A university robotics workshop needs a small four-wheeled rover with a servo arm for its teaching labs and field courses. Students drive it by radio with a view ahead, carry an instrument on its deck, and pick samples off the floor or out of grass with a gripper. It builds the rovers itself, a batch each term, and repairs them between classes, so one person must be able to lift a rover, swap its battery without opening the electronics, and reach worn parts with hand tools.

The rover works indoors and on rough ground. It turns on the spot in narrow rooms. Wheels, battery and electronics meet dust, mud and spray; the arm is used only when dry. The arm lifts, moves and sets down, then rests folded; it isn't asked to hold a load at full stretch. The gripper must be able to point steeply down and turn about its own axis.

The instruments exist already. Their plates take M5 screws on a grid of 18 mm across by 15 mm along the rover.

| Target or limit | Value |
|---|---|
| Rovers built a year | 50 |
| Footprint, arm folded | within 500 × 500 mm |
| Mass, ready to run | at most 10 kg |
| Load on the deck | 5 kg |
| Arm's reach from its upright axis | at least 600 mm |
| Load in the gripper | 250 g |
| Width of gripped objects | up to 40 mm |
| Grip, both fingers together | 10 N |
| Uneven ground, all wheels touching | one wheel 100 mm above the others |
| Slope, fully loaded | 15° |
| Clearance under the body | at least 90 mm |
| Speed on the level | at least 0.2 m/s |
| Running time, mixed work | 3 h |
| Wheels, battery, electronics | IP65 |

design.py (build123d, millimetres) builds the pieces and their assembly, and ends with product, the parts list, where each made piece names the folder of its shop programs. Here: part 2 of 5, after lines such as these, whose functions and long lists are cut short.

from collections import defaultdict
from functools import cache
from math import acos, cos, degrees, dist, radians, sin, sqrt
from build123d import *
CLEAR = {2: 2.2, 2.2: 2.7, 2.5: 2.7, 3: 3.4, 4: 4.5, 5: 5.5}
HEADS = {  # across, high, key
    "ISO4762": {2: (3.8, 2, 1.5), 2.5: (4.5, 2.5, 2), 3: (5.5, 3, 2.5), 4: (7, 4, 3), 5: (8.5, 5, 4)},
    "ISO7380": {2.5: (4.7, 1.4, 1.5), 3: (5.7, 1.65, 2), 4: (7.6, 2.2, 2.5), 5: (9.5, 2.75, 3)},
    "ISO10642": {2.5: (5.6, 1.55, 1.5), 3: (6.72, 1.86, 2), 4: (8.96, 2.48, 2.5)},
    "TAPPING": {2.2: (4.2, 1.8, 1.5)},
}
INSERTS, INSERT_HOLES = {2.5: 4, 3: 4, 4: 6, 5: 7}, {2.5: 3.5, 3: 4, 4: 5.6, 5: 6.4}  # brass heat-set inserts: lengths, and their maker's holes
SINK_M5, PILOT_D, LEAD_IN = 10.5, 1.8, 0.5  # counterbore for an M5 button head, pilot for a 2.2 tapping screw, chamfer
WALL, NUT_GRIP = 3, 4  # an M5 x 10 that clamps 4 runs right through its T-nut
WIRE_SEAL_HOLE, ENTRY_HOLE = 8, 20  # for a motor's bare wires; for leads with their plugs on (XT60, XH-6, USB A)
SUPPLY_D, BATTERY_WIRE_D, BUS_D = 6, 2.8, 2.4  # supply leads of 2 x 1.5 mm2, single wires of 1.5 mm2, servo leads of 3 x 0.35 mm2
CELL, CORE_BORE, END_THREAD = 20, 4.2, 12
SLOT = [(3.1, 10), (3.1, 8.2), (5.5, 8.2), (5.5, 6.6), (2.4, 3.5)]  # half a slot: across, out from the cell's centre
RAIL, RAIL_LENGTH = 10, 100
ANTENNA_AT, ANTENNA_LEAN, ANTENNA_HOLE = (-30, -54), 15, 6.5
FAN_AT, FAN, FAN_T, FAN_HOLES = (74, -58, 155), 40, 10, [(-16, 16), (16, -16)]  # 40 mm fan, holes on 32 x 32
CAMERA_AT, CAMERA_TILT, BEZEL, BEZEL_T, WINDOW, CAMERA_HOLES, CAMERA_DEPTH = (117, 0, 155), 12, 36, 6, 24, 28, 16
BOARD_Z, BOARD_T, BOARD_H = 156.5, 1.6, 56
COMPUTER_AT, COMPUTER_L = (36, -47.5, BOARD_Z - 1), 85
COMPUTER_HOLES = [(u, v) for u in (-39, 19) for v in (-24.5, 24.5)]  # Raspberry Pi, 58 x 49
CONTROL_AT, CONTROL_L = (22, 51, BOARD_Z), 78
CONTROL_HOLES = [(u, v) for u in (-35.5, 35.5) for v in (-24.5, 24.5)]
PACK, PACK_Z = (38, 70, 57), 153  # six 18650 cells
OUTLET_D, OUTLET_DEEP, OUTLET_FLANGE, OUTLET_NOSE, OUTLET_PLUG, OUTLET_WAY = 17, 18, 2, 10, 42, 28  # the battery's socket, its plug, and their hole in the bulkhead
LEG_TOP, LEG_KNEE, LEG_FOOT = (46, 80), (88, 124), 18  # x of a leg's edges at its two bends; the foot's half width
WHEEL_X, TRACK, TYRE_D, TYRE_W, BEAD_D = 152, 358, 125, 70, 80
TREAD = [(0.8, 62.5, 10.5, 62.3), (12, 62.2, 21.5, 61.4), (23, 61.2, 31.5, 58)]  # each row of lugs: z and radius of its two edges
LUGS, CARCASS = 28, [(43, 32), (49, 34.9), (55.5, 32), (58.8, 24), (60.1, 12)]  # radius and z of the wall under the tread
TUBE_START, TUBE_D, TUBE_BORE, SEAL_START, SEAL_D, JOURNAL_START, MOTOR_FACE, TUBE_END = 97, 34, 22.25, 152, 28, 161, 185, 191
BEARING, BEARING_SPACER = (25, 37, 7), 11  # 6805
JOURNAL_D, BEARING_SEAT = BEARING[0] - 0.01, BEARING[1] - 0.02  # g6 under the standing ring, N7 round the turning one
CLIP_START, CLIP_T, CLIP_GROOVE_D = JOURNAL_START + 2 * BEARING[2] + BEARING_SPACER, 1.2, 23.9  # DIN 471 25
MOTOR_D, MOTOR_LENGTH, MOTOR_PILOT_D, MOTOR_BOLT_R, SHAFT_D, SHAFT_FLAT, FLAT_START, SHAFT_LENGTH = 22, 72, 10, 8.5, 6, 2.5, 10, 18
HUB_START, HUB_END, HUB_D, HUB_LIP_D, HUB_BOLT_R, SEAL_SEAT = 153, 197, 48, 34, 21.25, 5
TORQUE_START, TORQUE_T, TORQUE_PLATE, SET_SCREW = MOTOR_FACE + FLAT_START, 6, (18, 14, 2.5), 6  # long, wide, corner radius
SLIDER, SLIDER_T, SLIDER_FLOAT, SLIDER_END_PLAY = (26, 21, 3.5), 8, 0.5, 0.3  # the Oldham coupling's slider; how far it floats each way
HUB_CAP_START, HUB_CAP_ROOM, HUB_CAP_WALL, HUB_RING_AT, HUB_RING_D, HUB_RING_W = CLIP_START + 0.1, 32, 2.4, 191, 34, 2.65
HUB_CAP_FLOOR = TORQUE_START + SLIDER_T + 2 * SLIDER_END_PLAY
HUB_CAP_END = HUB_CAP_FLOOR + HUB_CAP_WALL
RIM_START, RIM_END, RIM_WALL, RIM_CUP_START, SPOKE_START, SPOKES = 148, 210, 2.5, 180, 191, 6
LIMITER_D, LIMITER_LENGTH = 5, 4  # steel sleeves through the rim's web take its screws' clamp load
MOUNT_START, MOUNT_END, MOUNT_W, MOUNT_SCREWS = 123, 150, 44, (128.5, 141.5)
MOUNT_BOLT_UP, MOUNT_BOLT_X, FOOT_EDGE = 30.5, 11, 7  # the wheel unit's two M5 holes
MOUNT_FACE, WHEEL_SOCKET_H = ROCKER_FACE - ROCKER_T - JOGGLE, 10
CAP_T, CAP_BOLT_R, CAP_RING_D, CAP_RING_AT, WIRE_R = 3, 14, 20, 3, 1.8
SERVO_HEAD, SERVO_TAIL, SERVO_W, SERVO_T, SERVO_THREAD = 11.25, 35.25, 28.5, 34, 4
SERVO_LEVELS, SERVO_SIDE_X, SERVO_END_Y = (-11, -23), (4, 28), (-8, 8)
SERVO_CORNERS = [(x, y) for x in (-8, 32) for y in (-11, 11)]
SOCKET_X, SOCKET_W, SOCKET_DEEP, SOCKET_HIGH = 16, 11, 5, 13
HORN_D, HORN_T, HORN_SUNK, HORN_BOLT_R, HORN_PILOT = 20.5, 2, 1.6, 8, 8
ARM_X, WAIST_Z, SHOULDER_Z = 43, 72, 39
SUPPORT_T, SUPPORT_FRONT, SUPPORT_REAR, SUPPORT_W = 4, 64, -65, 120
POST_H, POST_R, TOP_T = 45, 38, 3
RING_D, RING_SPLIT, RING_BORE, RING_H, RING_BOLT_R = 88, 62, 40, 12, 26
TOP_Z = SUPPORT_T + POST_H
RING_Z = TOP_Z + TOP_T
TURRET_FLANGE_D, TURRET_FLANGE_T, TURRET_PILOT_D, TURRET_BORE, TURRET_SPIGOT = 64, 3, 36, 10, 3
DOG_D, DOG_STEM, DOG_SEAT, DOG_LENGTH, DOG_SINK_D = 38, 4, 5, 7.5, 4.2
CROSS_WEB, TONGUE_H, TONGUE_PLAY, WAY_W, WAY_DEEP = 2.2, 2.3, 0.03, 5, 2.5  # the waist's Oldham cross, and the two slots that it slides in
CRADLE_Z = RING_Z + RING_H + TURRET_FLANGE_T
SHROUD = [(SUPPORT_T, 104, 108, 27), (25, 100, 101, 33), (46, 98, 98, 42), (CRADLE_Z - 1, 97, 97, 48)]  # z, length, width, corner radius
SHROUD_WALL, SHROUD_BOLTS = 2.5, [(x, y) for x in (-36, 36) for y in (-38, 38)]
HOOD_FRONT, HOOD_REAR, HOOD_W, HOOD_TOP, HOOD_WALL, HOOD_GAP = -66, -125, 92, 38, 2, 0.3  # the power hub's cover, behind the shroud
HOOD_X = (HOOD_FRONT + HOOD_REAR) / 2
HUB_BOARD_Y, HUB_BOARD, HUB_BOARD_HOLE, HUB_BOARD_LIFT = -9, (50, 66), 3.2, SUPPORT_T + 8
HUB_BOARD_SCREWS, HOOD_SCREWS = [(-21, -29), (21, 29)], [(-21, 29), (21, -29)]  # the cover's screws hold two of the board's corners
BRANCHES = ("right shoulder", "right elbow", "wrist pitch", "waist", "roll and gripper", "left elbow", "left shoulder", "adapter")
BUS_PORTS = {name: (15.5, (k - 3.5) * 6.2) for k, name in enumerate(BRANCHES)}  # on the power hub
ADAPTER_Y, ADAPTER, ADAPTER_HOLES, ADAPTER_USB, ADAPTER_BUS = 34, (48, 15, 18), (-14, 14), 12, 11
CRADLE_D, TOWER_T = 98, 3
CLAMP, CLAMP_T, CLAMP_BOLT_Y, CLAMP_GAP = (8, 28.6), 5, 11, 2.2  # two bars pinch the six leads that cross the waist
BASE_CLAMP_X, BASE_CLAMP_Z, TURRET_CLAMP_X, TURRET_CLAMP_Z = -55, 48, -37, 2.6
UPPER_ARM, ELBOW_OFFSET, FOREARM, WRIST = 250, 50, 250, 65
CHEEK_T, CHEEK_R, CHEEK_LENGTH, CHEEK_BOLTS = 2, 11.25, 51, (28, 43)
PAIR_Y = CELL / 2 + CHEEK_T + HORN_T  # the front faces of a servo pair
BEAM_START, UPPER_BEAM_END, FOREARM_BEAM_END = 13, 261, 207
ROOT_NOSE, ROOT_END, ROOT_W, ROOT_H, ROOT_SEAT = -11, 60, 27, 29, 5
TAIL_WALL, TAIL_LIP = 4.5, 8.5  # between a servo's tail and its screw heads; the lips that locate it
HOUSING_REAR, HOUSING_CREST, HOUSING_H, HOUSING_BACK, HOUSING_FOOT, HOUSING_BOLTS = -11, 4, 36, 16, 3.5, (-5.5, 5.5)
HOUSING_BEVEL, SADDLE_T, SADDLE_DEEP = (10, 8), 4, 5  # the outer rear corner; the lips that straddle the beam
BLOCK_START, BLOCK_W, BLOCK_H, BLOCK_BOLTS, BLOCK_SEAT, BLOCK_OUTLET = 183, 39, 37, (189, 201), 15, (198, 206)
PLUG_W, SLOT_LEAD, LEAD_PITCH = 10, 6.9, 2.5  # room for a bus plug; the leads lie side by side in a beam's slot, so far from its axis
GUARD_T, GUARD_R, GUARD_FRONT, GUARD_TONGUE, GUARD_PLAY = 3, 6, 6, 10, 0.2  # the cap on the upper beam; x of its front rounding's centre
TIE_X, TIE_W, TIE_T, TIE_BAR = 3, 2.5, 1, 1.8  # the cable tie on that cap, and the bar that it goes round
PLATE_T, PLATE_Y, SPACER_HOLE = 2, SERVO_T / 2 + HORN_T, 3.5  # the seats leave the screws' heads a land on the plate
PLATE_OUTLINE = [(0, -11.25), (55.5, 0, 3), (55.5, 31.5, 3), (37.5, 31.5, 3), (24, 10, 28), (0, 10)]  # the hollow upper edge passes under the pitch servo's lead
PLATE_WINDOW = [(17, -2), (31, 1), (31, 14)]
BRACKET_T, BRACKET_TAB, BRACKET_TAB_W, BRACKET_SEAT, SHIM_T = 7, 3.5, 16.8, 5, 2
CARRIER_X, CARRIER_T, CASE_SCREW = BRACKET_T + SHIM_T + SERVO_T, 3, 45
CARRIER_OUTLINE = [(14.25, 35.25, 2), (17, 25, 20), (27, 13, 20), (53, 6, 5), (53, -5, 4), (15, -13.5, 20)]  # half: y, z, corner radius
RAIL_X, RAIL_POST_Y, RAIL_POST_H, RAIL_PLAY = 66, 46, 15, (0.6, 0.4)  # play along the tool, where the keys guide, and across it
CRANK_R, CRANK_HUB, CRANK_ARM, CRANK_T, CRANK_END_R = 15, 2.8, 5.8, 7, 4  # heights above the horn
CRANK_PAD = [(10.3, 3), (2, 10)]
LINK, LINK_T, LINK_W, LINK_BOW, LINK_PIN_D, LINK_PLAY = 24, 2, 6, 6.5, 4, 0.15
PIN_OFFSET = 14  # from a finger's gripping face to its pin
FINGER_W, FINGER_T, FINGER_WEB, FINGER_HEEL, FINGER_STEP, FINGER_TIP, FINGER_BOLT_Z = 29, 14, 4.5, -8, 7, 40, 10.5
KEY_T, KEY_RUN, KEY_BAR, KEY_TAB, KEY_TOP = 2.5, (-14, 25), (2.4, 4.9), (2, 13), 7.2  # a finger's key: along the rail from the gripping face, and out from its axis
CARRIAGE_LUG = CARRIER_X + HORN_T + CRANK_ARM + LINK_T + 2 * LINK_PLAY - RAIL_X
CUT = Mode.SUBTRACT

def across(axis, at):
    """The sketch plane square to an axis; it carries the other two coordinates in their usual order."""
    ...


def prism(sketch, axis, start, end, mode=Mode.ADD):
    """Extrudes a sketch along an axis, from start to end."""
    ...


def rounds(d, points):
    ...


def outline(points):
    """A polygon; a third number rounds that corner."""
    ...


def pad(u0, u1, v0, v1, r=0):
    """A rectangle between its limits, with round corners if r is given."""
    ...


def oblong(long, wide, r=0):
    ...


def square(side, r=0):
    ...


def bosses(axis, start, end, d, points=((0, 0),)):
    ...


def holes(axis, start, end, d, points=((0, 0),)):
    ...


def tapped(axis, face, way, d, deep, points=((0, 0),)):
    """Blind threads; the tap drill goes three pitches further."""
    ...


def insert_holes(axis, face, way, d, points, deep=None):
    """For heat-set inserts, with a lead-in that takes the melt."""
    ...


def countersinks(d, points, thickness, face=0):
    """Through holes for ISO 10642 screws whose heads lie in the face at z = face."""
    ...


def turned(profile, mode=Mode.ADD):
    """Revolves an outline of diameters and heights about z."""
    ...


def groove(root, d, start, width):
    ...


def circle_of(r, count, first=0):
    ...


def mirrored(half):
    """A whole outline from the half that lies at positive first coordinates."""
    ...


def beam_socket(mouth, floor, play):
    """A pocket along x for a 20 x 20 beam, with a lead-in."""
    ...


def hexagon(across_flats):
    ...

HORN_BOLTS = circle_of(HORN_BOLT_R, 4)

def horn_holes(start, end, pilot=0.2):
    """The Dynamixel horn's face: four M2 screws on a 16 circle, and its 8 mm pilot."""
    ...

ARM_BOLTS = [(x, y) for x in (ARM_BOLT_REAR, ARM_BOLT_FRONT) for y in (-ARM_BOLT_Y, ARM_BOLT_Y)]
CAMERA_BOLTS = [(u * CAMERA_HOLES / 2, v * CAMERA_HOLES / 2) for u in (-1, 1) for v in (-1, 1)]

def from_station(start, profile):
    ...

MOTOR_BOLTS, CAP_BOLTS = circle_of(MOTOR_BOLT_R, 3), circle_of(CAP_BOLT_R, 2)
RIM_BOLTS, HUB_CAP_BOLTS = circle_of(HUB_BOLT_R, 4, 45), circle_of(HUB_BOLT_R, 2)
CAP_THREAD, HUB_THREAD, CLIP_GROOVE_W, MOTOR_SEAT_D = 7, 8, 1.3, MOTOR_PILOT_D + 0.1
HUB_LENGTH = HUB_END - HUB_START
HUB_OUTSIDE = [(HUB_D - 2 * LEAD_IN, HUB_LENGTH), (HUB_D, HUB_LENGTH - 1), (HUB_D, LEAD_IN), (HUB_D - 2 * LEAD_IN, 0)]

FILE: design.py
HUB_BORE = from_station(HUB_START, [(BEARING_SEAT + 2 * LEAD_IN, HUB_END), (BEARING_SEAT, HUB_END - 3 * LEAD_IN), (BEARING_SEAT, JOURNAL_START), (HUB_LIP_D, JOURNAL_START)])
HUB_SEAL = [(BEARING[1] + 2 * LEAD_IN, 0), (BEARING[1], LEAD_IN), (BEARING[1], SEAL_SEAT), (HUB_LIP_D, SEAL_SEAT)]


@cache
def make_wheel_hub():
    with BuildPart() as part:
        turned([*HUB_OUTSIDE, *HUB_SEAL, *HUB_BORE[::-1]])
        tapped("z", HUB_LENGTH, -1, 3, HUB_THREAD, RIM_BOLTS + HUB_CAP_BOLTS)
    return part.part


SPACER_D = BEARING[1] - 0.1
SPACER_OUTSIDE = [(SPACER_D - 2 * LEAD_IN, BEARING_SPACER), (SPACER_D, BEARING_SPACER - LEAD_IN), (SPACER_D, 0)]


@cache
def make_bearing_spacer():
    with BuildPart() as part:
        turned([(HUB_LIP_D, BEARING_SPACER), *SPACER_OUTSIDE, (HUB_LIP_D, 0)])
    return part.part


def d_section(play):
    with BuildSketch() as sketch:
        Circle(SHAFT_D / 2 + play)
        add(pad(SHAFT_FLAT, SHAFT_D, -SHAFT_D, SHAFT_D), mode=CUT)
    return sketch.sketch


def torque_blank():
    with BuildSketch() as sketch:
        add(oblong(*TORQUE_PLATE))
        add(d_section(0.1), mode=CUT)
    return sketch.sketch


@cache
def make_torque_plate():
    """It stops on the end of the shaft's flat; a set screw behind the shaft presses that flat onto the D hole's, so that the two have no play."""
    with BuildPart() as part:
        extrude(torque_blank(), TORQUE_T)
        holes("x", -TORQUE_PLATE[0] / 2, 0, 4, [(0, TORQUE_T / 2)])
    return part.part


SLIDER_POCKET, SLIDER_HOLE = (TORQUE_PLATE[0] + 2 * SLIDER_FLOAT, TORQUE_PLATE[1] + 0.25, 2.2), SHAFT_D + 3 * SLIDER_FLOAT
HUB_CAP_POCKET = (SLIDER[0] + 0.1, SLIDER[1] + 2 * SLIDER_FLOAT, 3.2)


@cache
def make_coupling_slider():
    """The torque plate slides in it along x, and it slides in the hub cap along y, so the gearbox's shaft passes only torque."""
    with BuildPart() as part:
        extrude(oblong(*SLIDER), SLIDER_T)
        prism(oblong(*SLIDER_POCKET), "z", 0, TORQUE_T, CUT)
        chamfer([*part.faces().sort_by(Axis.Z)[0].inner_wires()[0].edges(), *part.edges().group_by(Axis.Z)[-1]], LEAD_IN)
        holes("z", 0, SLIDER_T, SLIDER_HOLE)
    return part.part


HUB_CAP_D, HUB_CAP_LENGTH, HUB_CAP_DEEP, HUB_CAP_GROOVE = HUB_D - 0.2, HUB_CAP_END - HUB_CAP_START, HUB_CAP_FLOOR - HUB_CAP_START, HUB_RING_AT - HUB_CAP_START
HUB_CAP_OUTSIDE = from_station(HUB_CAP_START, [(SPACER_D - 2 * LEAD_IN, HUB_CAP_START), (SPACER_D, HUB_CAP_START + LEAD_IN), (SPACER_D, HUB_END), (HUB_CAP_D, HUB_END),
                                               (HUB_CAP_D, HUB_CAP_END - LEAD_IN), (HUB_CAP_D - 2 * LEAD_IN, HUB_CAP_END)])
HUB_CAP_INSIDE = from_station(HUB_CAP_START, [(HUB_LIP_D, HUB_CAP_START), (HUB_LIP_D, CLIP_START + 2), (HUB_CAP_ROOM, CLIP_START + 3), (HUB_CAP_ROOM, TORQUE_START)])


@cache
def make_hub_cap():
    """Its spigot backs the outer bearing and carries the hub's O-ring, so every screw stays outside the sealed room."""
    with BuildPart() as part:
        turned([*HUB_CAP_OUTSIDE, (0, HUB_CAP_LENGTH), (0, HUB_CAP_INSIDE[-1][1]), *HUB_CAP_INSIDE[::-1]])
        groove(HUB_RING_D, SPACER_D, HUB_CAP_GROOVE, HUB_RING_W)
        prism(oblong(*HUB_CAP_POCKET), "z", 0, HUB_CAP_DEEP, CUT)
        holes("z", 0, HUB_CAP_LENGTH, CLEAR[3], RIM_BOLTS + HUB_CAP_BOLTS)
    return part.part


@cache
def make_rim():
    z = lambda station: station - RIM_START
    width, barrel, cup, web = z(RIM_END), BEAD_D - 2 * RIM_WALL, HUB_D + 0.2, z(HUB_CAP_END)
    with BuildPart() as part:
        turned([(barrel, 0), (BEAD_D + 3, 0), (BEAD_D + 3, 1), (BEAD_D, 2.5), (BEAD_D, width - 2.5), (BEAD_D + 3, width - 1), (BEAD_D + 3, width), (barrel, width)])
        with BuildSketch(Plane.XY.offset(z(SPOKE_START))):
            with PolarLocations((barrel + cup) / 4 + 0.5, SPOKES, start_angle=15):
                Rectangle((barrel - cup) / 2, 7)
        extrude(amount=RIM_END - SPOKE_START)
        turned([(cup + 2, z(RIM_CUP_START)), (cup + 6, z(RIM_CUP_START)), (cup + 6, width), (0, width), (0, web), (cup, web), (cup, z(RIM_CUP_START) + 2)])
        holes("z", web, width, LIMITER_D, RIM_BOLTS)
        holes("z", web, width, HEADS["ISO4762"][3][0] + 0.5, HUB_CAP_BOLTS)  # the heads of the cap's own screws clock the rim
    return part.part


@cache
def make_wheel_mount():
    length, lug = MOUNT_END - MOUNT_START, MOUNT_FACE - MOUNT_START
    bore, bolts = TUBE_D + 0.2, [(MOUNT_BOLT_UP, y) for y in (-MOUNT_BOLT_X, MOUNT_BOLT_X)]
    with BuildPart() as part:
        extrude(square(MOUNT_W, 14), length)
        prism(pad(0, MOUNT_BOLT_UP + FOOT_EDGE, -LEG_FOOT, LEG_FOOT, 6), "z", 0, lug)
        turned([(0, 0), (bore + 1, 0), (bore, LEAD_IN), (bore, length - LEAD_IN), (bore + 1, length), (0, length)], CUT)
        holes("y", -MOUNT_W, MOUNT_W, CLEAR[4], [(0, station - MOUNT_START) for station in MOUNT_SCREWS])
        insert_holes("z", lug, -1, 5, bolts)
        holes("z", 0, 5.5, PILOT_D, bolts)  # for the lead's socket
    return part.part


@cache
def make_motor_cap():
    plug, groove = TUBE_BORE - 0.25, CAP_T + CAP_RING_AT - 1
    with BuildPart() as part:
        turned([(WIRE_SEAL_HOLE, 0), (TUBE_D - 1, 0), (TUBE_D, LEAD_IN), (TUBE_D, CAP_T), (plug, CAP_T), (plug, groove), (CAP_RING_D, groove), (CAP_RING_D, groove + 1.8),
                (plug, groove + 2.8), (plug, groove + 3.5), (plug - 1, groove + 4), (16, groove + 4), (16, CAP_T), (WIRE_SEAL_HOLE, CAP_T)])
        holes("z", 0, CAP_T, CLEAR[3], CAP_BOLTS)
    return part.part


# ======== Arm base: z = 0 on the deck, about the waist axis

POSTS, RING_BOLTS = circle_of(POST_R, 4, 45), circle_of(RING_BOLT_R, 4)
SUPPORT_BOLTS = [(x - ARM_X, y) for x, y in ARM_BOLTS]
HUB_POSTS, HUB_POST_HOLE = [(HOOD_X + x, HUB_BOARD_Y + y) for x, y in HOOD_SCREWS + HUB_BOARD_SCREWS], 4.2
ADAPTER_BOLTS, WAIST_LEAD_Y = [(HOOD_X + x, ADAPTER_Y) for x in ADAPTER_HOLES], HUB_BOARD_Y + BUS_PORTS["waist"][1]
CLAMP_BOLTS, LOOM = circle_of(CLAMP_BOLT_Y, 2, 90), [name for name in BRANCHES if name not in ("waist", "adapter")]


@cache
def make_support_plate():
    with BuildPart() as part:
        with BuildSketch():
            add(pad(SUPPORT_REAR, SUPPORT_FRONT, -SUPPORT_W / 2, SUPPORT_W / 2, 10))
            add(pad(HOOD_REAR, 0, -HOOD_W / 2, HOOD_W / 2, 5))  # the power hub's shelf
        extrude(amount=SUPPORT_T)
        holes("z", 0, SUPPORT_T, CLEAR[5], SUPPORT_BOLTS)
        holes("z", 0, SUPPORT_T, HUB_POST_HOLE, HUB_POSTS)
        countersinks(4, POSTS + SHROUD_BOLTS, SUPPORT_T)
        countersinks(3, ADAPTER_BOLTS, SUPPORT_T)
    return part.part


@cache
def make_base_top_plate():
    with BuildPart() as part:
        bosses("z", 0, TOP_T, RING_D)
        holes("z", 0, TOP_T, HORN_D + 1)
        holes("z", 0, TOP_T, CLEAR[4], POSTS)
        holes("z", 0, TOP_T, CLEAR[2.5], SERVO_CORNERS[:2])
        countersinks(2.5, SERVO_CORNERS[2:], TOP_T, TOP_T)
    return part.part


@cache
def make_base_shroud():
    foot, rear, seat, half = SHROUD[0][0], -SHROUD[0][1] / 2, BASE_CLAMP_Z - SHROUD[0][0], CLAMP[1] / 2 + 1
    sections = lambda wall: [across("z", z - foot) * oblong(long - 2 * wall, wide - 2 * wall, r - wall) for z, long, wide, r in SHROUD]
    with BuildPart() as part:
        loft(sections(0))
        # The seat of the leads' clamp
        prism(outline([(BASE_CLAMP_X, seat + 5, 1), (BASE_CLAMP_X, seat - 5, 2), (BASE_CLAMP_X + 18, seat - 23), (BASE_CLAMP_X + 18, seat + 5)]), "y", WAIST_LEAD_Y - half, WAIST_LEAD_Y + half)
        loft(sections(SHROUD_WALL), mode=CUT)
        insert_holes("x", BASE_CLAMP_X, 1, 3, [(WAIST_LEAD_Y + y, seat) for _, y in CLAMP_BOLTS])
        # Corner bosses, and the notch for the waist servo's lead
        bosses("z", 0, 9, 11, SHROUD_BOLTS)
        for x, y in SHROUD_BOLTS:
            bosses("z", 0, 9, 9, [(x * 1.09, y * 1.09)])
        insert_holes("z", 0, 1, 4, SHROUD_BOLTS)
        prism(Pos(WAIST_LEAD_Y, 0) * outline(mirrored([(PLUG_W / 2, -1), (PLUG_W / 2, 8), (1, 12)])), "x", rear - 1, rear + 8, CUT)
    return part.part


@cache
def make_lead_clamp():
    """The leads run through it along x, side by side. Its feet stop on the seat when they are squeezed a little; its mouths are eased."""
    half, mouth = len(LOOM) * LEAD_PITCH / 2 + 0.1, CLAMP[0] / 2
    with BuildPart() as part:
        extrude(oblong(*CLAMP, 2), CLAMP_T)
        prism(outline(mirrored([(mouth, 0), (mouth, CLAMP_GAP + 1), (mouth - 1.5, CLAMP_GAP)])), "y", -half, half, CUT)
        holes("z", 0, CLAMP_T, CLEAR[3], CLAMP_BOLTS)
    return part.part


HOOD_LEADS = HOOD_TOP - HOOD_WALL - 6  # the height at which the leads leave


@cache
def make_hub_cover():
    """It stands on the board by two columns; its notches are open below, so that it lifts off the plugged leads."""
    foot, ceiling, columns = SUPPORT_T + HOOD_GAP, HOOD_TOP - HOOD_WALL, HUB_POSTS[:len(HOOD_SCREWS)]
    notch = lambda y, half, top: pad(y - half, y + half, 0, top, 2)
    with BuildPart() as part:
        prism(pad(HOOD_REAR, HOOD_FRONT, -HOOD_W / 2, HOOD_W / 2, 5), "z", foot, HOOD_TOP)
        chamfer(part.edges().group_by(Axis.Z)[-1], LEAD_IN)
        prism(pad(HOOD_REAR + HOOD_WALL, HOOD_FRONT - HOOD_WALL, HOOD_WALL - HOOD_W / 2, HOOD_W / 2 - HOOD_WALL, 5 - HOOD_WALL), "z", foot, ceiling, CUT)
        bosses("z", HUB_BOARD_LIFT + BOARD_T, ceiling, 7, columns)
        holes("z", HUB_BOARD_LIFT, HOOD_TOP, CLEAR[3], columns)
        prism(notch(HUB_BOARD_Y, 10, HUB_BOARD_LIFT + BOARD_T + 11), "x", HOOD_REAR, HOOD_REAR + HOOD_WALL, CUT)
        prism(notch(ADAPTER_Y, 6.5, SUPPORT_T + ADAPTER_USB + 5), "x", HOOD_REAR, HOOD_REAR + HOOD_WALL, CUT)
        prism(notch(WAIST_LEAD_Y, 18, HOOD_LEADS + 4), "x", HOOD_FRONT - HOOD_WALL, HOOD_FRONT, CUT)
    return part.part


DOG_Z, DOG_BORE, DOG_BOLTS = TOP_Z + HORN_T, HORN_PILOT + 0.1, circle_of(HORN_BOLT_R, 4, 45)
DOG_OUTSIDE = [(HORN_D - 2 * LEAD_IN, 0), (HORN_D, LEAD_IN), (HORN_D, DOG_STEM), (DOG_D - 2 * LEAD_IN, DOG_STEM), (DOG_D, DOG_STEM + LEAD_IN), (DOG_D, DOG_LENGTH)]


def cross_way():
    return oblong(RING_BORE + 2 * WAY_W, WAY_W)


@cache
def make_drive_dog():
    """On the waist servo's horn; the slewing ring carries the arm."""
    with BuildPart() as part:
        turned([(DOG_BORE, 0), *DOG_OUTSIDE, (DOG_BORE, DOG_LENGTH)])
        prism(cross_way(), "z", DOG_LENGTH - WAY_DEEP, DOG_LENGTH, CUT)
        holes("z", 0, DOG_LENGTH, CLEAR[2], DOG_BOLTS)
        holes("z", DOG_SEAT, DOG_LENGTH, DOG_SINK_D, DOG_BOLTS)
    return part.part


TONGUE_W = WAY_W - TONGUE_PLAY


@cache
def make_drive_cross():
    """Its tongues slide crosswise, one in the dog and one in the turret hub, so it passes only torque, however the ring sits over the servo."""
    half, top = TONGUE_W / 2, CROSS_WEB + TONGUE_H
    tongue = lambda root, tip, way: outline(mirrored([(half, root), (half, tip - way * LEAD_IN), (half - LEAD_IN, tip)]))
    with BuildPart() as part:
        bosses("z", 0, CROSS_WEB, DOG_D)
        prism(tongue(CROSS_WEB, top, 1), "x", -DOG_D, DOG_D)
        prism(tongue(0, -TONGUE_H, -1), "y", -DOG_D, DOG_D)
        prism(rounds(DOG_D, [(0, 0)]), "z", -TONGUE_H, top, Mode.INTERSECT)
    return part.part


TURRET_FOOT, TURRET_SPIGOT_D = RING_Z + RING_H - TURRET_SPIGOT, RING_BORE - 0.05
TURRET_FACE = TURRET_SPIGOT + TURRET_FLANGE_T
TURRET_TOP = TURRET_FACE + 2
TURRET_STEM = [(TURRET_SPIGOT_D - 2 * LEAD_IN, 0), (TURRET_SPIGOT_D, LEAD_IN), (TURRET_SPIGOT_D, TURRET_SPIGOT), (TURRET_FLANGE_D, TURRET_SPIGOT)]
TURRET_PILOT = [(TURRET_PILOT_D - 2 * LEAD_IN, TURRET_TOP), (TURRET_PILOT_D, TURRET_TOP - LEAD_IN), (TURRET_PILOT_D, TURRET_FACE), (TURRET_FLANGE_D, TURRET_FACE)]


@cache
def make_turret_hub():
    with BuildPart() as part:
        turned([(TURRET_BORE, 0), *TURRET_STEM, *TURRET_PILOT[::-1], (TURRET_BORE, TURRET_TOP)])
        prism(cross_way(), "z", 0, WAY_DEEP, CUT)
        holes("z", TURRET_SPIGOT, TURRET_FACE, CLEAR[4], RING_BOLTS)
    return part.part


TOWER_GAP = SERVO_W / 2 + 0.05
CRADLE_BOLTS = [(PAIR_Y - SERVO_LEVELS[0], SHOULDER_Z - SERVO_SIDE_X[1]), (PAIR_Y - SERVO_LEVELS[1], SHOULDER_Z - SERVO_SIDE_X[0])]


@cache
def make_shoulder_cradle():
    """z = 0 lies in the waist joint's plane."""
    bottom, floor, back, seat = CRADLE_Z - WAIST_Z, SHOULDER_Z - SERVO_TAIL, PAIR_Y + SERVO_T, TURRET_CLAMP_X
    with BuildPart() as part:
        bosses("z", bottom, floor, CRADLE_D)
        prism(pad(-CRADLE_D, CRADLE_D, -PAIR_Y - 0.5, PAIR_Y + 0.5), "z", 0, floor, CUT)
        for side in (-1, 1):
            for face in (-1, 1):
                prism(pad(face * TOWER_GAP, face * (TOWER_GAP + TOWER_T), side * (PAIR_Y + 0.5), side * back), "z", bottom, SHOULDER_Z + SERVO_HEAD + 1)
                # Buttress at each wall's foot
                prism(outline([(face * (TOWER_GAP + 1), floor), (face * (TOWER_GAP + 18), floor), (face * (TOWER_GAP + 1), floor + 24)]), "y", side * (back - 19), side * (back - 15.5))
        holes("x", -CRADLE_D, CRADLE_D, CLEAR[2.5], [(side * y, z) for side in (-1, 1) for y, z in CRADLE_BOLTS])
        for side in (-1, 1):  # notches for the bus leads
            socket = SHOULDER_Z - SOCKET_X
            prism(outline([(side * (back - 7), socket - 5), (side * back, socket - 5), (side * back, socket + 11), (side * (back - 7), socket + 4)]), "x", -CRADLE_D, CRADLE_D, CUT)
        holes("z", bottom, floor, TURRET_PILOT_D + 0.3)
        holes("z", bottom, floor, CLEAR[4], RING_BOLTS)
        holes("z", 0, floor, 8.5, RING_BOLTS)
        # The seat of the leads' clamp, which lifts them over a screw's head
        prism(outline([(seat - 9, 0), (seat - 5, TURRET_CLAMP_Z, 4), (seat + 5, TURRET_CLAMP_Z, 1), (seat + 5, 0)]), "y", -PAIR_Y - 0.5, PAIR_Y + 0.5)
        insert_holes("z", TURRET_CLAMP_Z, -1, 3, [(seat, y) for _, y in CLAMP_BOLTS])
    return part.part


# ======== Arm links

@cache
def make_fork_cheek():
    with BuildPart() as part:
        with BuildSketch():
            Circle(CHEEK_R)
            add(outline([(0, -CHEEK_R), (CHEEK_LENGTH, -CHEEK_R, 3), (CHEEK_LENGTH, CHEEK_R, 3), (0, CHEEK_R)]))
        extrude(amount=CHEEK_T)
        horn_holes(0, CHEEK_T)
        holes("z", 0, CHEEK_T, CLEAR[5], [(x, 0) for x in CHEEK_BOLTS])
    return part.part


@cache
def make_root_block():
    """x runs along the beam from the joint's axis."""
    window = CHEEK_R + 0.2
    with BuildPart() as part:
        prism(pad(-ROOT_W / 2, ROOT_W / 2, -ROOT_H / 2, ROOT_H / 2, 1.5), "x", ROOT_NOSE, ROOT_END)
        chamfer(part.edges().group_by(Axis.X)[0], 1)
        prism(outline([(ROOT_NOSE, -ROOT_H / 2), (ROOT_NOSE + 7, -ROOT_H / 2), (ROOT_NOSE, 7 - ROOT_H / 2)]), "y", -ROOT_W, ROOT_W, CUT)
        beam_socket(ROOT_END, BEAM_START, 0.3)
        for side in (-1, 1):
            # Windows for the cheeks and for their horn screws' heads
            prism(pad(ROOT_NOSE, CHEEK_LENGTH + 0.5, -window, window), "y", side * (CELL / 2 - 0.2), side * ROOT_W, CUT)
            prism(pad(ROOT_NOSE, BEAM_START, -window, window), "y", side * (CELL / 2 - 2.5), side * ROOT_W, CUT)
        holes("x", ROOT_NOSE, BEAM_START, CLEAR[5])
        holes("x", ROOT_NOSE, ROOT_SEAT, SINK_M5)
        # The leads' way into the beam's slot; it passes their plugs
        prism(pad(-SINK_M5 / 2, SINK_M5 / 2, 0, ROOT_H / 2 - 2), "x", ROOT_NOSE, ROOT_SEAT, CUT)
        prism(pad(-SINK_M5 / 2, SINK_M5 / 2, SINK_M5 / 2, ROOT_H / 2 - 2), "x", ROOT_SEAT, BEAM_START, CUT)
    return part.part


HOUSING_FACE = ELBOW_OFFSET - SERVO_TAIL
HOUSING_SERVO_BOLTS = [(PAIR_Y - level, z) for level in SERVO_LEVELS for z in SERVO_END_Y]

@cache
def make_elbow_housing():
    """About the upper beam's axis at the elbow's height; x points to the elbow, y outward."""
    inner, outer, half = CELL / 2, PAIR_Y + SERVO_T, HOUSING_H / 2

    def shell(wall, front):
        upper = [(front, half - wall), (HOUSING_CREST + 0.3 * wall, half - wall), (HOUSING_REAR + wall, HOUSING_BACK / 2 - 0.55 * wall)]
        return outline([*upper, *[(x, -z) for x, z in reversed(upper)]])
    with BuildPart() as part:
        prism(shell(0, HOUSING_FACE + TAIL_LIP), "y", inner, outer)
        prism(pad(HOUSING_FACE, ELBOW_OFFSET, -SERVO_W / 2 - 0.15, SERVO_W / 2 + 0.15), "y", inner, outer, CUT)
        prism(outline([(HOUSING_FACE, inner), (ELBOW_OFFSET, inner), (ELBOW_OFFSET, inner + ELBOW_OFFSET - HOUSING_FACE)]), "z", -half, half, CUT)  # the folded forearm's room
        prism(shell(WALL - 0.5, HOUSING_FACE - TAIL_WALL), "y", inner + HOUSING_FOOT, outer, CUT)
        prism(outline([(HOUSING_REAR, outer - HOUSING_BEVEL[1]), (HOUSING_REAR + HOUSING_BEVEL[0], outer), (HOUSING_REAR, outer)]), "z", -half, half, CUT)
        # Two lips straddle the beam and take the elbow's moment; the bolts only keep the housings on
        for way, back, reach in ((1, HOUSING_FACE, half), (-1, -inner - SADDLE_T, HOUSING_BACK / 2)):
            tip, root = inner - SADDLE_DEEP, inner + HOUSING_FOOT
            prism(outline([(way * inner, root), (way * inner, tip + LEAD_IN), (way * (inner + LEAD_IN), tip), (back, tip), (back, root)]), "z", -reach, reach)
        holes("y", inner, outer, CLEAR[4], [(0, z) for z in HOUSING_BOLTS])
        holes("y", inner + HOUSING_FOOT, outer, 13, [(0, z) for z in HOUSING_BOLTS])  # the socket's way to the locknuts
        holes("x", 0, HOUSING_FACE, CLEAR[2.5], HOUSING_SERVO_BOLTS)
        holes("x", HOUSING_REAR, 0, 5, HOUSING_SERVO_BOLTS)  # the driver's way to the servo's screws
        for y, z in HOUSING_SERVO_BOLTS:
            prism(outline([(HOUSING_REAR, y - 2.5), (-7, y - 2.5), (-4.5, y), (-7, y + 2.5), (HOUSING_REAR, y + 2.5)]), "z", z, 2 * z, CUT)
    return part.part


GUARD_REAR, GUARD_BEND = GUARD_R + BUS_D / 2 - SLOT_LEAD, GUARD_R + BUS_D / 2  # x of the rear rounding's centre; the leads' radius over both


@cache
def make_lead_guard():
    """Caps the upper beam's sawn end, at z = 0, and rounds the leads' way over it. The upper elbow bolt pins its two tongues in the side slots."""
    half, lane, centre = CELL / 2 - GUARD_PLAY, CELL / 2 - SADDLE_DEEP - GUARD_PLAY, GUARD_T - GUARD_R
    (neck, _), (_, lip), (wide, _), (_, flank), (foot, floor) = SLOT
    tongue = outline(mirrored([(neck - GUARD_PLAY, half), (neck - GUARD_PLAY, lip - GUARD_PLAY), (wide - GUARD_PLAY, lip - GUARD_PLAY), (wide - GUARD_PLAY, flank + GUARD_PLAY), (foot + 1 - GUARD_PLAY, floor + 1 + GUARD_PLAY)]))
    with BuildPart() as part:
        with BuildSketch(Plane.XZ):
            with Locations(((GUARD_REAR + GUARD_FRONT) / 2, centre)):
                SlotCenterToCenter(GUARD_FRONT - GUARD_REAR, 2 * GUARD_R)
            add(pad(-CELL, CELL, -CELL, 0), mode=CUT)
        extrude(amount=wide, both=True)
        for angle, side in ((0, 1), (180, -1)):
            prism(outline([(-half, side * wide, 1), (half, side * wide), (half, side * half, 1), (-half, side * half, 1)]), "z", 0, GUARD_T)
            prism(pad(half, CELL, side * lane, side * half), "z", 0, GUARD_T, CUT)  # room for the elbow housing's lip
            prism(Rot(0, 0, angle) * tongue, "z", -GUARD_TONGUE, 0)
        holes("y", -CELL, CELL, CLEAR[4], [(0, UPPER_ARM + HOUSING_BOLTS[1] - UPPER_BEAM_END)])
        # The cable tie's way round a bar under the two leads that go on to the forearm
        way = lambda y0, y1, top: prism(pad(TIE_X - TIE_W / 2 - GUARD_PLAY, TIE_X + TIE_W / 2 + GUARD_PLAY, y0, y1), "z", 0, top, CUT)
        reach = LEAD_PITCH + TIE_T + GUARD_PLAY
        way(-reach, reach, GUARD_T - TIE_BAR)
        way(LEAD_PITCH, reach, GUARD_T)
        way(-reach, -LEAD_PITCH, GUARD_T)
    return part.part


BLOCK_FACE = FOREARM - SERVO_TAIL
BLOCK_SERVO_BOLTS = [(FOREARM - x, z) for x, z in SERVO_CORNERS[2:]]


@cache
def make_wrist_block():
    """x runs along the forearm from the elbow's axis."""
    with BuildPart() as part:
        prism(pad(-BLOCK_W / 2, BLOCK_W / 2, -BLOCK_H / 2, BLOCK_H / 2, 0.8), "x", BLOCK_START, BLOCK_FACE + TAIL_LIP)
        for side in (-1, 1):
            prism(outline([(BLOCK_START, side * (BLOCK_H / 2 - 3)), (BLOCK_START + 4, side * BLOCK_H / 2), (BLOCK_START, side * BLOCK_H / 2)]), "y", -BLOCK_W, BLOCK_W, CUT)
            holes("y", side * BLOCK_SEAT, side * BLOCK_W, 6.2, [(x, 0) for x in BLOCK_BOLTS])
        prism(pad(-SERVO_T / 2 - 0.05, SERVO_T / 2 + 0.05, -SERVO_W / 2 - 0.15, SERVO_W / 2 + 0.15), "x", BLOCK_FACE, FOREARM, CUT)
        beam_socket(BLOCK_START, FOREARM_BEAM_END, 0.2)
        holes("y", -BLOCK_W, BLOCK_W, CLEAR[2.5], BLOCK_SERVO_BOLTS)
        holes("y", -BLOCK_W, BLOCK_W, CLEAR[3], [(x, 0) for x in BLOCK_BOLTS])
        # The two leads come up out of the beam's slot
        prism(pad(*BLOCK_OUTLET, -PLUG_W / 2, PLUG_W / 2, 1.5), "z", 0, BLOCK_H, CUT)
    return part.part


ROLL_FACE = WRIST - HORN_T
PLATE_BOLTS = [(ROLL_FACE + level, z) for level in SERVO_LEVELS for z in SERVO_SIDE_X]


@cache
def make_wrist_plate():
    with BuildPart() as part:
        with BuildSketch():
            Circle(CHEEK_R)
            add(outline(PLATE_OUTLINE))
            add(outline([(*p, 1) for p in PLATE_WINDOW]), mode=CUT)
        extrude(amount=PLATE_T)
        horn_holes(0, PLATE_T)
        holes("z", 0, PLATE_T, SPACER_HOLE, PLATE_BOLTS)
    return part.part


# ======== Gripper

def servo_outline(inset=0):
    with BuildSketch() as sketch:
        add(pad(inset - SERVO_HEAD, SERVO_TAIL - inset, inset - SERVO_W / 2, SERVO_W / 2 - inset))
        chamfer(sketch.vertices(), 1.5)
    return sketch.sketch


def bracket_tab():
    """It lies on the horn, and its sides keep the case screws' nuts from turning."""
    with BuildSketch() as sketch:
        Circle(HORN_D / 2)
        add(pad(0.5 - SERVO_HEAD, SERVO_TAIL - 1, -BRACKET_TAB_W / 2, BRACKET_TAB_W / 2, 1))
        fillet([v for v in sketch.vertices() if abs(v.X) < HORN_BOLT_R], 3.2)
    return sketch.sketch


def bracket_plate():
    """The servo's outline, relieved where the bus leads leave their sockets."""
    with BuildSketch() as sketch:
        add(servo_outline())
        for side in (-1, 1):
            add(pad(SOCKET_X - SOCKET_W / 2, SOCKET_X + SOCKET_W / 2, side * (SERVO_W / 2 - 4), side * SERVO_W, 3.5), mode=CUT)
    return sketch.sketch


BRACKET_POCKET_D = HORN_D + 1


@cache
def make_gripper_bracket():
    """z runs along the tool from the roll horn; x points to the servo's tail."""
    with BuildPart() as part:
        prism(bracket_tab(), "z", 0, BRACKET_TAB)
        prism(bracket_plate(), "z", BRACKET_TAB, BRACKET_T)
        holes("z", BRACKET_SEAT, BRACKET_T, BRACKET_POCKET_D)
        horn_holes(0, BRACKET_SEAT, 0.1)
        holes("z", BRACKET_TAB, BRACKET_T, CLEAR[2.5], SERVO_CORNERS)
    return part.part


@cache
def make_bracket_shim():
    """Between bracket and servo; it covers the horn's screws."""
    with BuildPart() as part:
        extrude(bracket_plate(), SHIM_T)
        holes("z", 0, SHIM_T, CLEAR[2.5], SERVO_CORNERS)
    return part.part


CARRIER_BOLTS = [(y, x) for x, y in SERVO_CORNERS]


@cache
def make_rail_carrier():
    with BuildPart() as part:
        extrude(outline(mirrored(CARRIER_OUTLINE)), CARRIER_T)
        holes("z", 0, CARRIER_T, HORN_D + 1)
        holes("z", 0, CARRIER_T, CLEAR[2.5], CARRIER_BOLTS)
        holes("z", 0, CARRIER_T, CLEAR[3], circle_of(RAIL_POST_Y, 2))
    return part.part


def crank_outline():
    """The hub's circle and the two pin ends, joined by their tangents."""
    hub, slope = HORN_D / 2, acos((HORN_D / 2 - CRANK_END_R) / CRANK_R)
    quarter = [(hub * cos(slope), hub * sin(slope)), (CRANK_R + CRANK_END_R * cos(slope), CRANK_END_R * sin(slope))]
    with BuildSketch() as sketch:
        Circle(hub)
        add(rounds(2 * CRANK_END_R, circle_of(CRANK_R, 2)))
        add(outline(mirrored([*quarter, *[(x, -y) for x, y in reversed(quarter)]])))
    return sketch.sketch


def crank_pad():
    return outline(mirrored([*reversed(CRANK_PAD), *[(x, -y) for x, y in CRANK_PAD]]))


CRANK_BOLTS, CRANK_PINS = HORN_BOLTS[1::2], circle_of(CRANK_R, 2)
CRANK_SLOT = (4, 1.5, 0.6, 7)  # length, width, depth and place of the two marks on the crank's pad


@cache
def make_gripper_crank():
    with BuildPart() as part:
        bosses("z", 0, CRANK_HUB, HORN_D)
        prism(crank_outline(), "z", CRANK_HUB, CRANK_ARM)
        prism(crank_pad(), "z", CRANK_ARM, CRANK_T)
        holes("z", 0, CRANK_T, HORN_PILOT + 0.1)
        holes("z", 0, CRANK_T, CLEAR[2], CRANK_BOLTS)
        holes("z", CRANK_HUB, CRANK_ARM, 3, CRANK_PINS)
        with BuildSketch(Plane.XY.offset(CRANK_T)):
            with PolarLocations(CRANK_SLOT[3], 2):
                SlotOverall(*CRANK_SLOT[:2])
        extrude(amount=-CRANK_SLOT[2], mode=CUT)
    return part.part


@cache
def make_gripper_link():
    """Bowed, so that it wraps round the crank as the fingers close."""
    with BuildPart() as part:
        with BuildSketch():
            SlotArc(Edge.make_three_point_arc((0, 0), (LINK / 2, LINK_BOW), (LINK, 0)), LINK_W)
            Circle(CRANK_END_R)
            add(rounds(LINK_W + 1.4, [(LINK, 0)]))
        extrude(amount=LINK_T)
        holes("z", 0, LINK_T, LINK_PIN_D + 0.2, [(0, 0), (LINK, 0)])
    return part.part


FINGER_BOLTS, FINGER_SEAT = [(0, -FINGER_BOLT_Z), (0, FINGER_BOLT_Z)], 1


def rail_way():
    """Through finger and carriage: the rail's way, and the groove for the key's tab."""
    prism(oblong(*[RAIL + play for play in RAIL_PLAY]), "y", 0, FINGER_T, CUT)
    prism(pad(-KEY_T / 2 - 0.05, KEY_T / 2 + 0.05, 0, KEY_TOP + 0.1), "y", KEY_TAB[0] - 0.1, KEY_TAB[1] + 0.1, CUT)


@cache
def make_finger_key():
    """It runs in a side slot of the rail, so that the finger is guided over 39 and doesn't cock. The two keys lie in opposite slots and pass each other."""
    (inner, outer), (low, high), (start, end) = KEY_RUN, KEY_BAR, KEY_TAB
    with BuildPart() as part:
        extrude(outline([(inner, low, 0.5), (outer, low, 0.5), (outer, high, 0.5), (end, high, 0.3), (end, KEY_TOP, 0.5), (start, KEY_TOP, 0.5), (start, high, 0.3), (inner, high, 0.5)]), KEY_T)
    return part.part


@cache
def make_carriage():
    """About the rail's axis; x along the tool, y outward from the gripping face."""
    with BuildPart() as part:
        prism(pad(FINGER_HEEL, FINGER_STEP - 0.2, -FINGER_W / 2, FINGER_W / 2, 1), "y", FINGER_WEB, FINGER_T)
        # The link pin's lug, on a shoulder that stays under the crank pins' heads
        bosses("x", CARRIAGE_LUG, -RAIL / 2 - 0.5, 8, [(PIN_OFFSET, 0)])
        prism(outline([(FINGER_WEB + 2, -8), (PIN_OFFSET, -5), (PIN_OFFSET, 5), (FINGER_WEB + 2, 8)]), "x", CARRIAGE_LUG + 2, FINGER_HEEL)
        rail_way()
        insert_holes("x", CARRIAGE_LUG, 1, 3, [(PIN_OFFSET, 0)])
        holes("y", FINGER_WEB, FINGER_T, CLEAR[2.5], FINGER_BOLTS)
        holes("y", FINGER_T - INSERTS[2.5], FINGER_T, INSERT_HOLES[2.5], FINGER_BOLTS)
    return part.part


@cache
def make_finger():
    half, knee = FINGER_W / 2, FINGER_STEP + 2
    plan = lambda wall, start: outline([(x, side * (z - wall)) for side, run in ((1, 1), (-1, -1)) for x, z in [(start, half), (knee + 2, half), (FINGER_TIP, half - 3)][::run]])
    with BuildPart() as part:
        prism(outline([(FINGER_HEEL, 0), (FINGER_TIP, 0), (FINGER_TIP, 2), (FINGER_TIP - 4, 7), (knee, FINGER_T), (FINGER_STEP, FINGER_T), (FINGER_STEP, FINGER_WEB), (FINGER_HEEL, FINGER_WEB)]), "z", -half, half)
        prism(plan(0, FINGER_HEEL), "y", 0, FINGER_T, Mode.INTERSECT)
        prism(plan(2, knee + 1), "y", WALL, FINGER_T, CUT)
        prism(pad(knee + 2, knee + 6.5, -5, 5), "y", 0, WALL - 1, CUT)
        rail_way()
        holes("y", 0, FINGER_WEB, CLEAR[2.5], FINGER_BOLTS)
        head = HEADS["ISO10642"][2.5][0]
        holes("y", 0, FINGER_SEAT, head, FINGER_BOLTS)
        with Locations(*[Plane((x, FINGER_SEAT, z), z_dir=(0, 1, 0)) for x, z in FINGER_BOLTS]):
            Cone(head / 2, 0, head / 2, align=(Align.CENTER, Align.CENTER, Align.MIN), mode=CUT)
    return part.part


# ======== Circuit boards, bare

@cache
def make_control_board():
    with BuildPart() as part:
        extrude(pad(-CONTROL_L / 2, CONTROL_L / 2, -BOARD_H / 2, BOARD_H / 2, 3), BOARD_T)
        holes("z", 0, BOARD_T, CLEAR[2.2], CONTROL_HOLES)
    return part.part


@cache
def make_power_hub():
    with BuildPart() as part:
        extrude(pad(-HUB_BOARD[0] / 2, HUB_BOARD[0] / 2, -HUB_BOARD[1] / 2, HUB_BOARD[1] / 2, 2), BOARD_T)
        holes("z", 0, BOARD_T, HUB_BOARD_HOLE, HUB_BOARD_SCREWS + HOOD_SCREWS)
    return part.part


# ======== Bought units

def servo_case(light, spaced=False):
    """Case of a Dynamixel X430. The light type has double slots between its holes, and recessed corners that spacers may fill."""
    half = SERVO_W / 2
    side_holes = [(x, z) for x in SERVO_SIDE_X for z in SERVO_LEVELS]
    end_holes = [(y, z) for y in SERVO_END_Y for z in SERVO_LEVELS]
    inside = servo_outline(0.3)
    seam = servo_outline(-1) - inside
    with BuildPart() as part:
        prism(servo_outline(), "z", -SERVO_T, 0)
        for z in (-6.5, -SERVO_T + 5.5):
            prism(seam, "z", z, z + 0.3, CUT)
        holes("z", -HORN_SUNK - 0.2, 0, HORN_D + 0.4)
        holes("z", -6, 0, 6.1)
        holes("x", SERVO_TAIL - SERVO_THREAD, SERVO_TAIL, 2.5, end_holes)
        for side in (-1, 1):
            holes("y", side * (half - SERVO_THREAD), side * half, 2.5, side_holes)
            # The bus socket, three pins at 2.5, in its notch
            prism(pad(SOCKET_X - SOCKET_W / 2, SOCKET_X + SOCKET_W / 2, side * (half - SOCKET_DEEP), side * half), "z", -SERVO_T, -SERVO_T + SOCKET_HIGH, CUT)
            prism(pad(SOCKET_X - 5, SOCKET_X + 5, side * (half - SOCKET_DEEP), side * (half - 1)), "z", -SERVO_T + SOCKET_HIGH - 5, -SERVO_T + SOCKET_HIGH)
        if not light:
            holes("z", -SERVO_THREAD, 0, 2.5, SERVO_CORNERS)
            holes("z", -SERVO_T, SERVO_THREAD - SERVO_T, 2.5, SERVO_CORNERS)
            turned([(HORN_PILOT, -SERVO_T), (HORN_D + 0.4, -SERVO_T), (HORN_D + 0.4, HORN_SUNK + 0.2 - SERVO_T), (HORN_PILOT, HORN_SUNK + 0.2 - SERVO_T)], CUT)
            return part.part
        holes("z", -SERVO_T, 0, CLEAR[2.5], SERVO_CORNERS)
        for gap in (-0.9, 0.9):
            for y in SERVO_END_Y:
                prism(pad(y + gap - 0.4, y + gap + 0.4, SERVO_LEVELS[1] + 2.4, SERVO_LEVELS[0] - 2.4), "x", SERVO_TAIL - 1.5, SERVO_TAIL, CUT)
            for x in SERVO_SIDE_X:
                for side in (-1, 1):
                    prism(pad(x + gap - 0.4, x + gap + 0.4, SERVO_LEVELS[1] + 2.4, SERVO_LEVELS[0] - 2.4), "y", side * (half - 1.5), side * half, CUT)
        for x, y in SERVO_CORNERS:
            corner = pad(x - 3.3, x + 3.3, y - 3.3, y + 3.3)
            if spaced:
                for face in (-3.5, -SERVO_T):
                    prism(corner - inside, "z", face, face + 3.5, CUT)
            else:
                prism(corner, "z", -3.5, 0, CUT)
                bosses("z", -3.5, -1.2, 4.4, [(x, y)])
                for long, wide in ((2.6, 0.6), (0.6, 2.6)):  # the case screw's cross recess
                    prism(Pos(x, y) * oblong(long, wide), "z", -2.4, -1.2, CUT)
        if not spaced:
            prism(pad(SERVO_HEAD, SERVO_TAIL - 2, -8, 8, 1), "z", -SERVO_T - 3, -SERVO_T)  # the wiring cover
    return part.part


@cache
def make_strong_servo():
    return servo_case(False)


@cache
def make_roll_servo():
    return servo_case(True)


@cache
def make_gripper_servo():
    return servo_case(True, spaced=True)


@cache
def make_horn(count):
    with BuildPart() as part:
        turned([(0, -5.9), (6, -5.9), (6, -HORN_SUNK), (HORN_D, -HORN_SUNK), (HORN_D, HORN_T), (HORN_PILOT, HORN_T), (HORN_PILOT, HORN_T + 1.6), (HORN_PILOT - 0.6, HORN_T + 1.9), (0, HORN_T + 1.9)])
        holes("z", -HORN_SUNK, HORN_T, 2, circle_of(HORN_BOLT_R, count))
        prism(hexagon(2), "z", HORN_T, HORN_T + 2, CUT)
    return part.part


@cache
def make_idler():
    with BuildPart() as part:
        turned([(HORN_PILOT + 0.1, -HORN_SUNK), (HORN_D, -HORN_SUNK), (HORN_D, HORN_T), (HORN_PILOT, HORN_T), (HORN_PILOT, HORN_T + 1.9), (6, HORN_T + 1.9), (6, 0.2), (HORN_PILOT + 0.1, 0.2)])
        holes("z", -HORN_SUNK, HORN_T, 2, circle_of(HORN_BOLT_R, 8))
    return part.part


@cache
def make_slewing_ring(inner):
    race = lambda gap: [(RING_SPLIT + gap, 1), (RING_SPLIT + gap, 4), (RING_SPLIT + 4 + gap * 1.5, 6), (RING_SPLIT + gap, 8), (RING_SPLIT + gap, RING_H - 1)]
    with BuildPart() as part:
        if inner:
            turned([(RING_BORE, 1), *race(0), (RING_SPLIT, RING_H), (RING_BORE + 1, RING_H), (RING_BORE, RING_H - LEAD_IN)])
            holes("z", 0, RING_H, 4, RING_BOLTS)
        else:
            turned([(RING_D, 0), (RING_SPLIT + 0.1, 0), *race(0.1), (RING_D, RING_H - 1)])
            holes("z", 0, RING_H, CLEAR[4], POSTS)
    return part.part


@cache
def make_gearmotor():
    with BuildPart() as part:
        turned([(0, -MOTOR_LENGTH - 6), (8, -MOTOR_LENGTH - 6), (8, -MOTOR_LENGTH - 3), (20, -MOTOR_LENGTH - 3), (20, -MOTOR_LENGTH - 1.4), (14, -MOTOR_LENGTH - 1.4), (14, -MOTOR_LENGTH),
                (MOTOR_D - 0.4, -MOTOR_LENGTH), (MOTOR_D - 0.4, -32), (MOTOR_D, -32), (MOTOR_D, 0), (MOTOR_PILOT_D, 0), (MOTOR_PILOT_D, 2), (SHAFT_D + 0.1, 2), (SHAFT_D + 0.1, -5), (0, -5)])
        holes("z", -5, 0, 2.5, MOTOR_BOLTS)
    return part.part


@cache
def make_gearmotor_shaft():
    with BuildPart() as part:
        bosses("z", -4.9, FLAT_START, SHAFT_D)
        prism(d_section(0), "z", FLAT_START, SHAFT_LENGTH)
    return part.part


def carcass(inset):
    """The tyre's section under the tread, as radius and z, from bead to bead."""
    bead, wall = (BEAD_D / 2, TYRE_W / 2 - 6.5 - inset), [(r - inset * (r > 55), z - inset * (r < 58)) for r, z in CARCASS]
    with BuildSketch() as sketch:
        with BuildLine():
            Spline(bead, *wall, (TYRE_D / 2 - 2 - inset, 0), *[(r, -z) for r, z in reversed(wall)], (bead[0], -bead[1]))
            Line(bead, (bead[0], -bead[1]))
        make_face()
    return sketch.sketch


@cache
def make_tyre():
    with BuildPart() as part:
        revolve(Plane.XZ * carcass(0), Axis.Z)
        lugs = []
        for row, (z0, r0, z1, r1) in enumerate(TREAD):
            for side in (-1, 1):
                lug = revolve(Plane.XZ * outline([(r0 - 3.5, side * z0), (r0, side * z0), (r1, side * z1), (r1 - 4.5, side * (z1 - 1))]), Axis.Z, 250 / LUGS, mode=Mode.PRIVATE)
                lugs += [lug.rotate(Axis.Z, (k + row * 0.4 + side * 0.25 - 0.35) * 360 / LUGS) for k in range(LUGS)]
        add(lugs)
        revolve(Plane.XZ * carcass(2.5), Axis.Z, mode=CUT)
    return part.part


@cache
def make_tyre_foam():
    with BuildPart() as part:
        revolve(Plane.XZ * carcass(2.5), Axis.Z)
    return part.part


@cache
def make_computer():
    end = COMPUTER_L / 2
    with BuildPart() as part:
        extrude(pad(-end, end, -BOARD_H / 2, BOARD_H / 2, 3), BOARD_T)
        holes("z", 0, BOARD_T, CLEAR[2.2], COMPUTER_HOLES)
        for v0, v1, long, high in ((-25.5, -10, 19, 13.5), (-5.5, 7.5, 15, 15.5), (12.5, 25.5, 15, 15.5)):  # network and USB sockets
            prism(pad(end - long, end + 2, v0, v1), "z", BOARD_T, BOARD_T + high)
        prism(pad(-5, 7, BOARD_T + 9.52, BOARD_T + 13.98), "x", end - 8, end + 2, CUT)  # USB A; its springs pinch the plug
        for u0, u1, v0, v1, high in ((-36, -28, -29, -23.5, 3), (-18, -3, -29.5, -18, 6.5), (7.5, 14.5, -30.5, -15.5, 6)):  # power, HDMI and audio sockets, over the lower edge
            prism(pad(u0, u1, v0, v1), "z", BOARD_T, BOARD_T + high)
        prism(pad(-end - 2.5, 12.5 - end, -6, 6), "z", -1.5, 0)  # memory card
        prism(pad(-35.5, 15.5, 22, 27), "z", BOARD_T, BOARD_T + 8.5)  # header
        prism(pad(1, 4.5, -27, -6), "z", BOARD_T, BOARD_T + 5.5)  # camera socket
        prism(pad(-23, -8, -4, 11), "z", BOARD_T, BOARD_T + 3)  # processor and its heat sink
        for u in range(-23, -8, 3):
            prism(pad(u + 0.5, u + 2, -4, 11), "z", BOARD_T + 3, BOARD_T + 9)
    return part.part


@cache
def make_wifi_adapter():  # USB A plug
    with BuildPart() as part:
        prism(pad(-6, 6, -2.25, 2.25), "x", -10, 2)
        prism(pad(-8, 8, -4, 4, 2), "x", 2, 36)
        bosses("x", 36, 44, 6)
    return part.part


@cache
def make_camera():
    with BuildPart() as part:
        prism(square(CAMERA_HOLES + 4, 2), "z", -BOARD_T, 0)
        holes("z", -BOARD_T, 0, 2.4, CAMERA_BOLTS)
        prism(square(14), "z", 0, 4)
        turned([(0, 4), (12, 4), (12, 9), (15.5, 9), (15.5, 11.5), (9, 12.4), (0, 12.7)])
        prism(pad(-10, 10, -15, -10), "z", -BOARD_T - 2.5, -BOARD_T)
    return part.part


@cache
def make_battery():
    deep, wide, high = PACK
    with BuildPart() as part:
        prism(pad(-deep / 2, deep / 2, -high / 2, high / 2, 9), "y", -wide / 2, wide / 2)
    return part.part


@cache
def make_bus_adapter():
    long, wide, high = ADAPTER
    with BuildPart() as part:
        extrude(pad(-long / 2, long / 2, -wide / 2, wide / 2, 2), high)
        holes("z", 0, 6, 3, [(x, 0) for x in ADAPTER_HOLES])
        prism(pad(-4, 4, ADAPTER_USB - 2.3, ADAPTER_USB + 2.3), "x", -long / 2, 5 - long / 2, CUT)  # USB socket
        prism(pad(ADAPTER_BUS - 5, ADAPTER_BUS + 5, -2, 2), "z", high - 5, high, CUT)  # bus socket
    return part.part


@cache
def make_fan():
    with BuildPart() as part:
        extrude(square(FAN, 3), FAN_T)
        turned([(20, 0), (FAN - 2, 0), (FAN - 2, FAN_T), (20, FAN_T)], CUT)
        with BuildSketch():
            with PolarLocations(0, 2, 45, 180):
                Rectangle(FAN, 2.5)
        extrude(amount=2)
        holes("z", 0, FAN_T, CLEAR[3], FAN_HOLES + [(-u, v) for u, v in FAN_HOLES])
    return part.part


@cache
def make_antenna():
    with BuildPart() as part:
        turned([(0, -10), (6.35, -10), (6.35, 0), (9, 0), (9, 10), (0, 10)])
        with BuildSketch(Plane((0, 0, 8), x_dir=(1, 0, 0), z_dir=(0, -sin(radians(ANTENNA_LEAN)), cos(radians(ANTENNA_LEAN))))):
            Circle(4.2)
        extrude(amount=68, taper=0.8)
    return part.part


@cache
def make_panel_part(thread, flange, high, deep):
    """A socket or button that a nut holds in a panel at z = 0."""
    with BuildPart() as part:
        turned([(0, -deep), (thread - 2, -deep), (thread - 2, -deep + 5), (thread, -deep + 5), (thread, 0), (flange, 0), (flange, high - 0.5), (flange - 1, high), (thread - 3, high), (thread - 3, high - 1), (0, high - 1)])
    return part.part


@cache
def make_charging_jack():  # 5.5 x 2.1, with its cap on
    with BuildPart() as part:
        turned([(0, -13), (6.5, -13), (6.5, -8), (8, -8), (8, 0), (12, 0), (12, 2), (11, 2), (11, 2.5), (13, 2.5), (13, 6.5), (12, 7), (0, 7)])
    return part.part


@cache
def make_battery_socket():
    with BuildPart() as part:
        turned([(0, -OUTLET_DEEP), (OUTLET_D - 2, -OUTLET_DEEP), (OUTLET_D - 2, -10), (OUTLET_D, -10), (OUTLET_D, 0), (OUTLET_D + 5, 0), (OUTLET_D + 5, OUTLET_FLANGE),
                (OUTLET_D, OUTLET_FLANGE), (OUTLET_D, OUTLET_NOSE), (0, OUTLET_NOSE)])
    return part.part


@cache
def make_battery_plug():
    with BuildPart() as part:
        turned([(OUTLET_D, OUTLET_FLANGE), (OUTLET_D + 5, OUTLET_FLANGE), (OUTLET_D + 5, 14), (OUTLET_D + 2, 15), (OUTLET_D + 2, OUTLET_PLUG - 8), (OUTLET_D - 1, OUTLET_PLUG),
                (0, OUTLET_PLUG), (0, OUTLET_NOSE + 1), (OUTLET_D, OUTLET_NOSE + 1)])
    return part.part


@cache
def make_wheel_socket():
    """Six-way socket with its plug; the motor's wires enter at the top, the lead leaves toward +x."""
    with BuildPart() as part:
        prism(pad(-4, 4, -MOUNT_BOLT_X - 3.5, MOUNT_BOLT_X + 3.5, 3), "z", 0, 2)
        prism(pad(-4, 4, -7, 7, 1), "z", 2, WHEEL_SOCKET_H)
        bosses("x", 4, 8, 6.5, [(0, WHEEL_SOCKET_H / 2)])
        holes("z", 0, 2, 2.4, circle_of(MOUNT_BOLT_X, 2, 90))
    return part.part
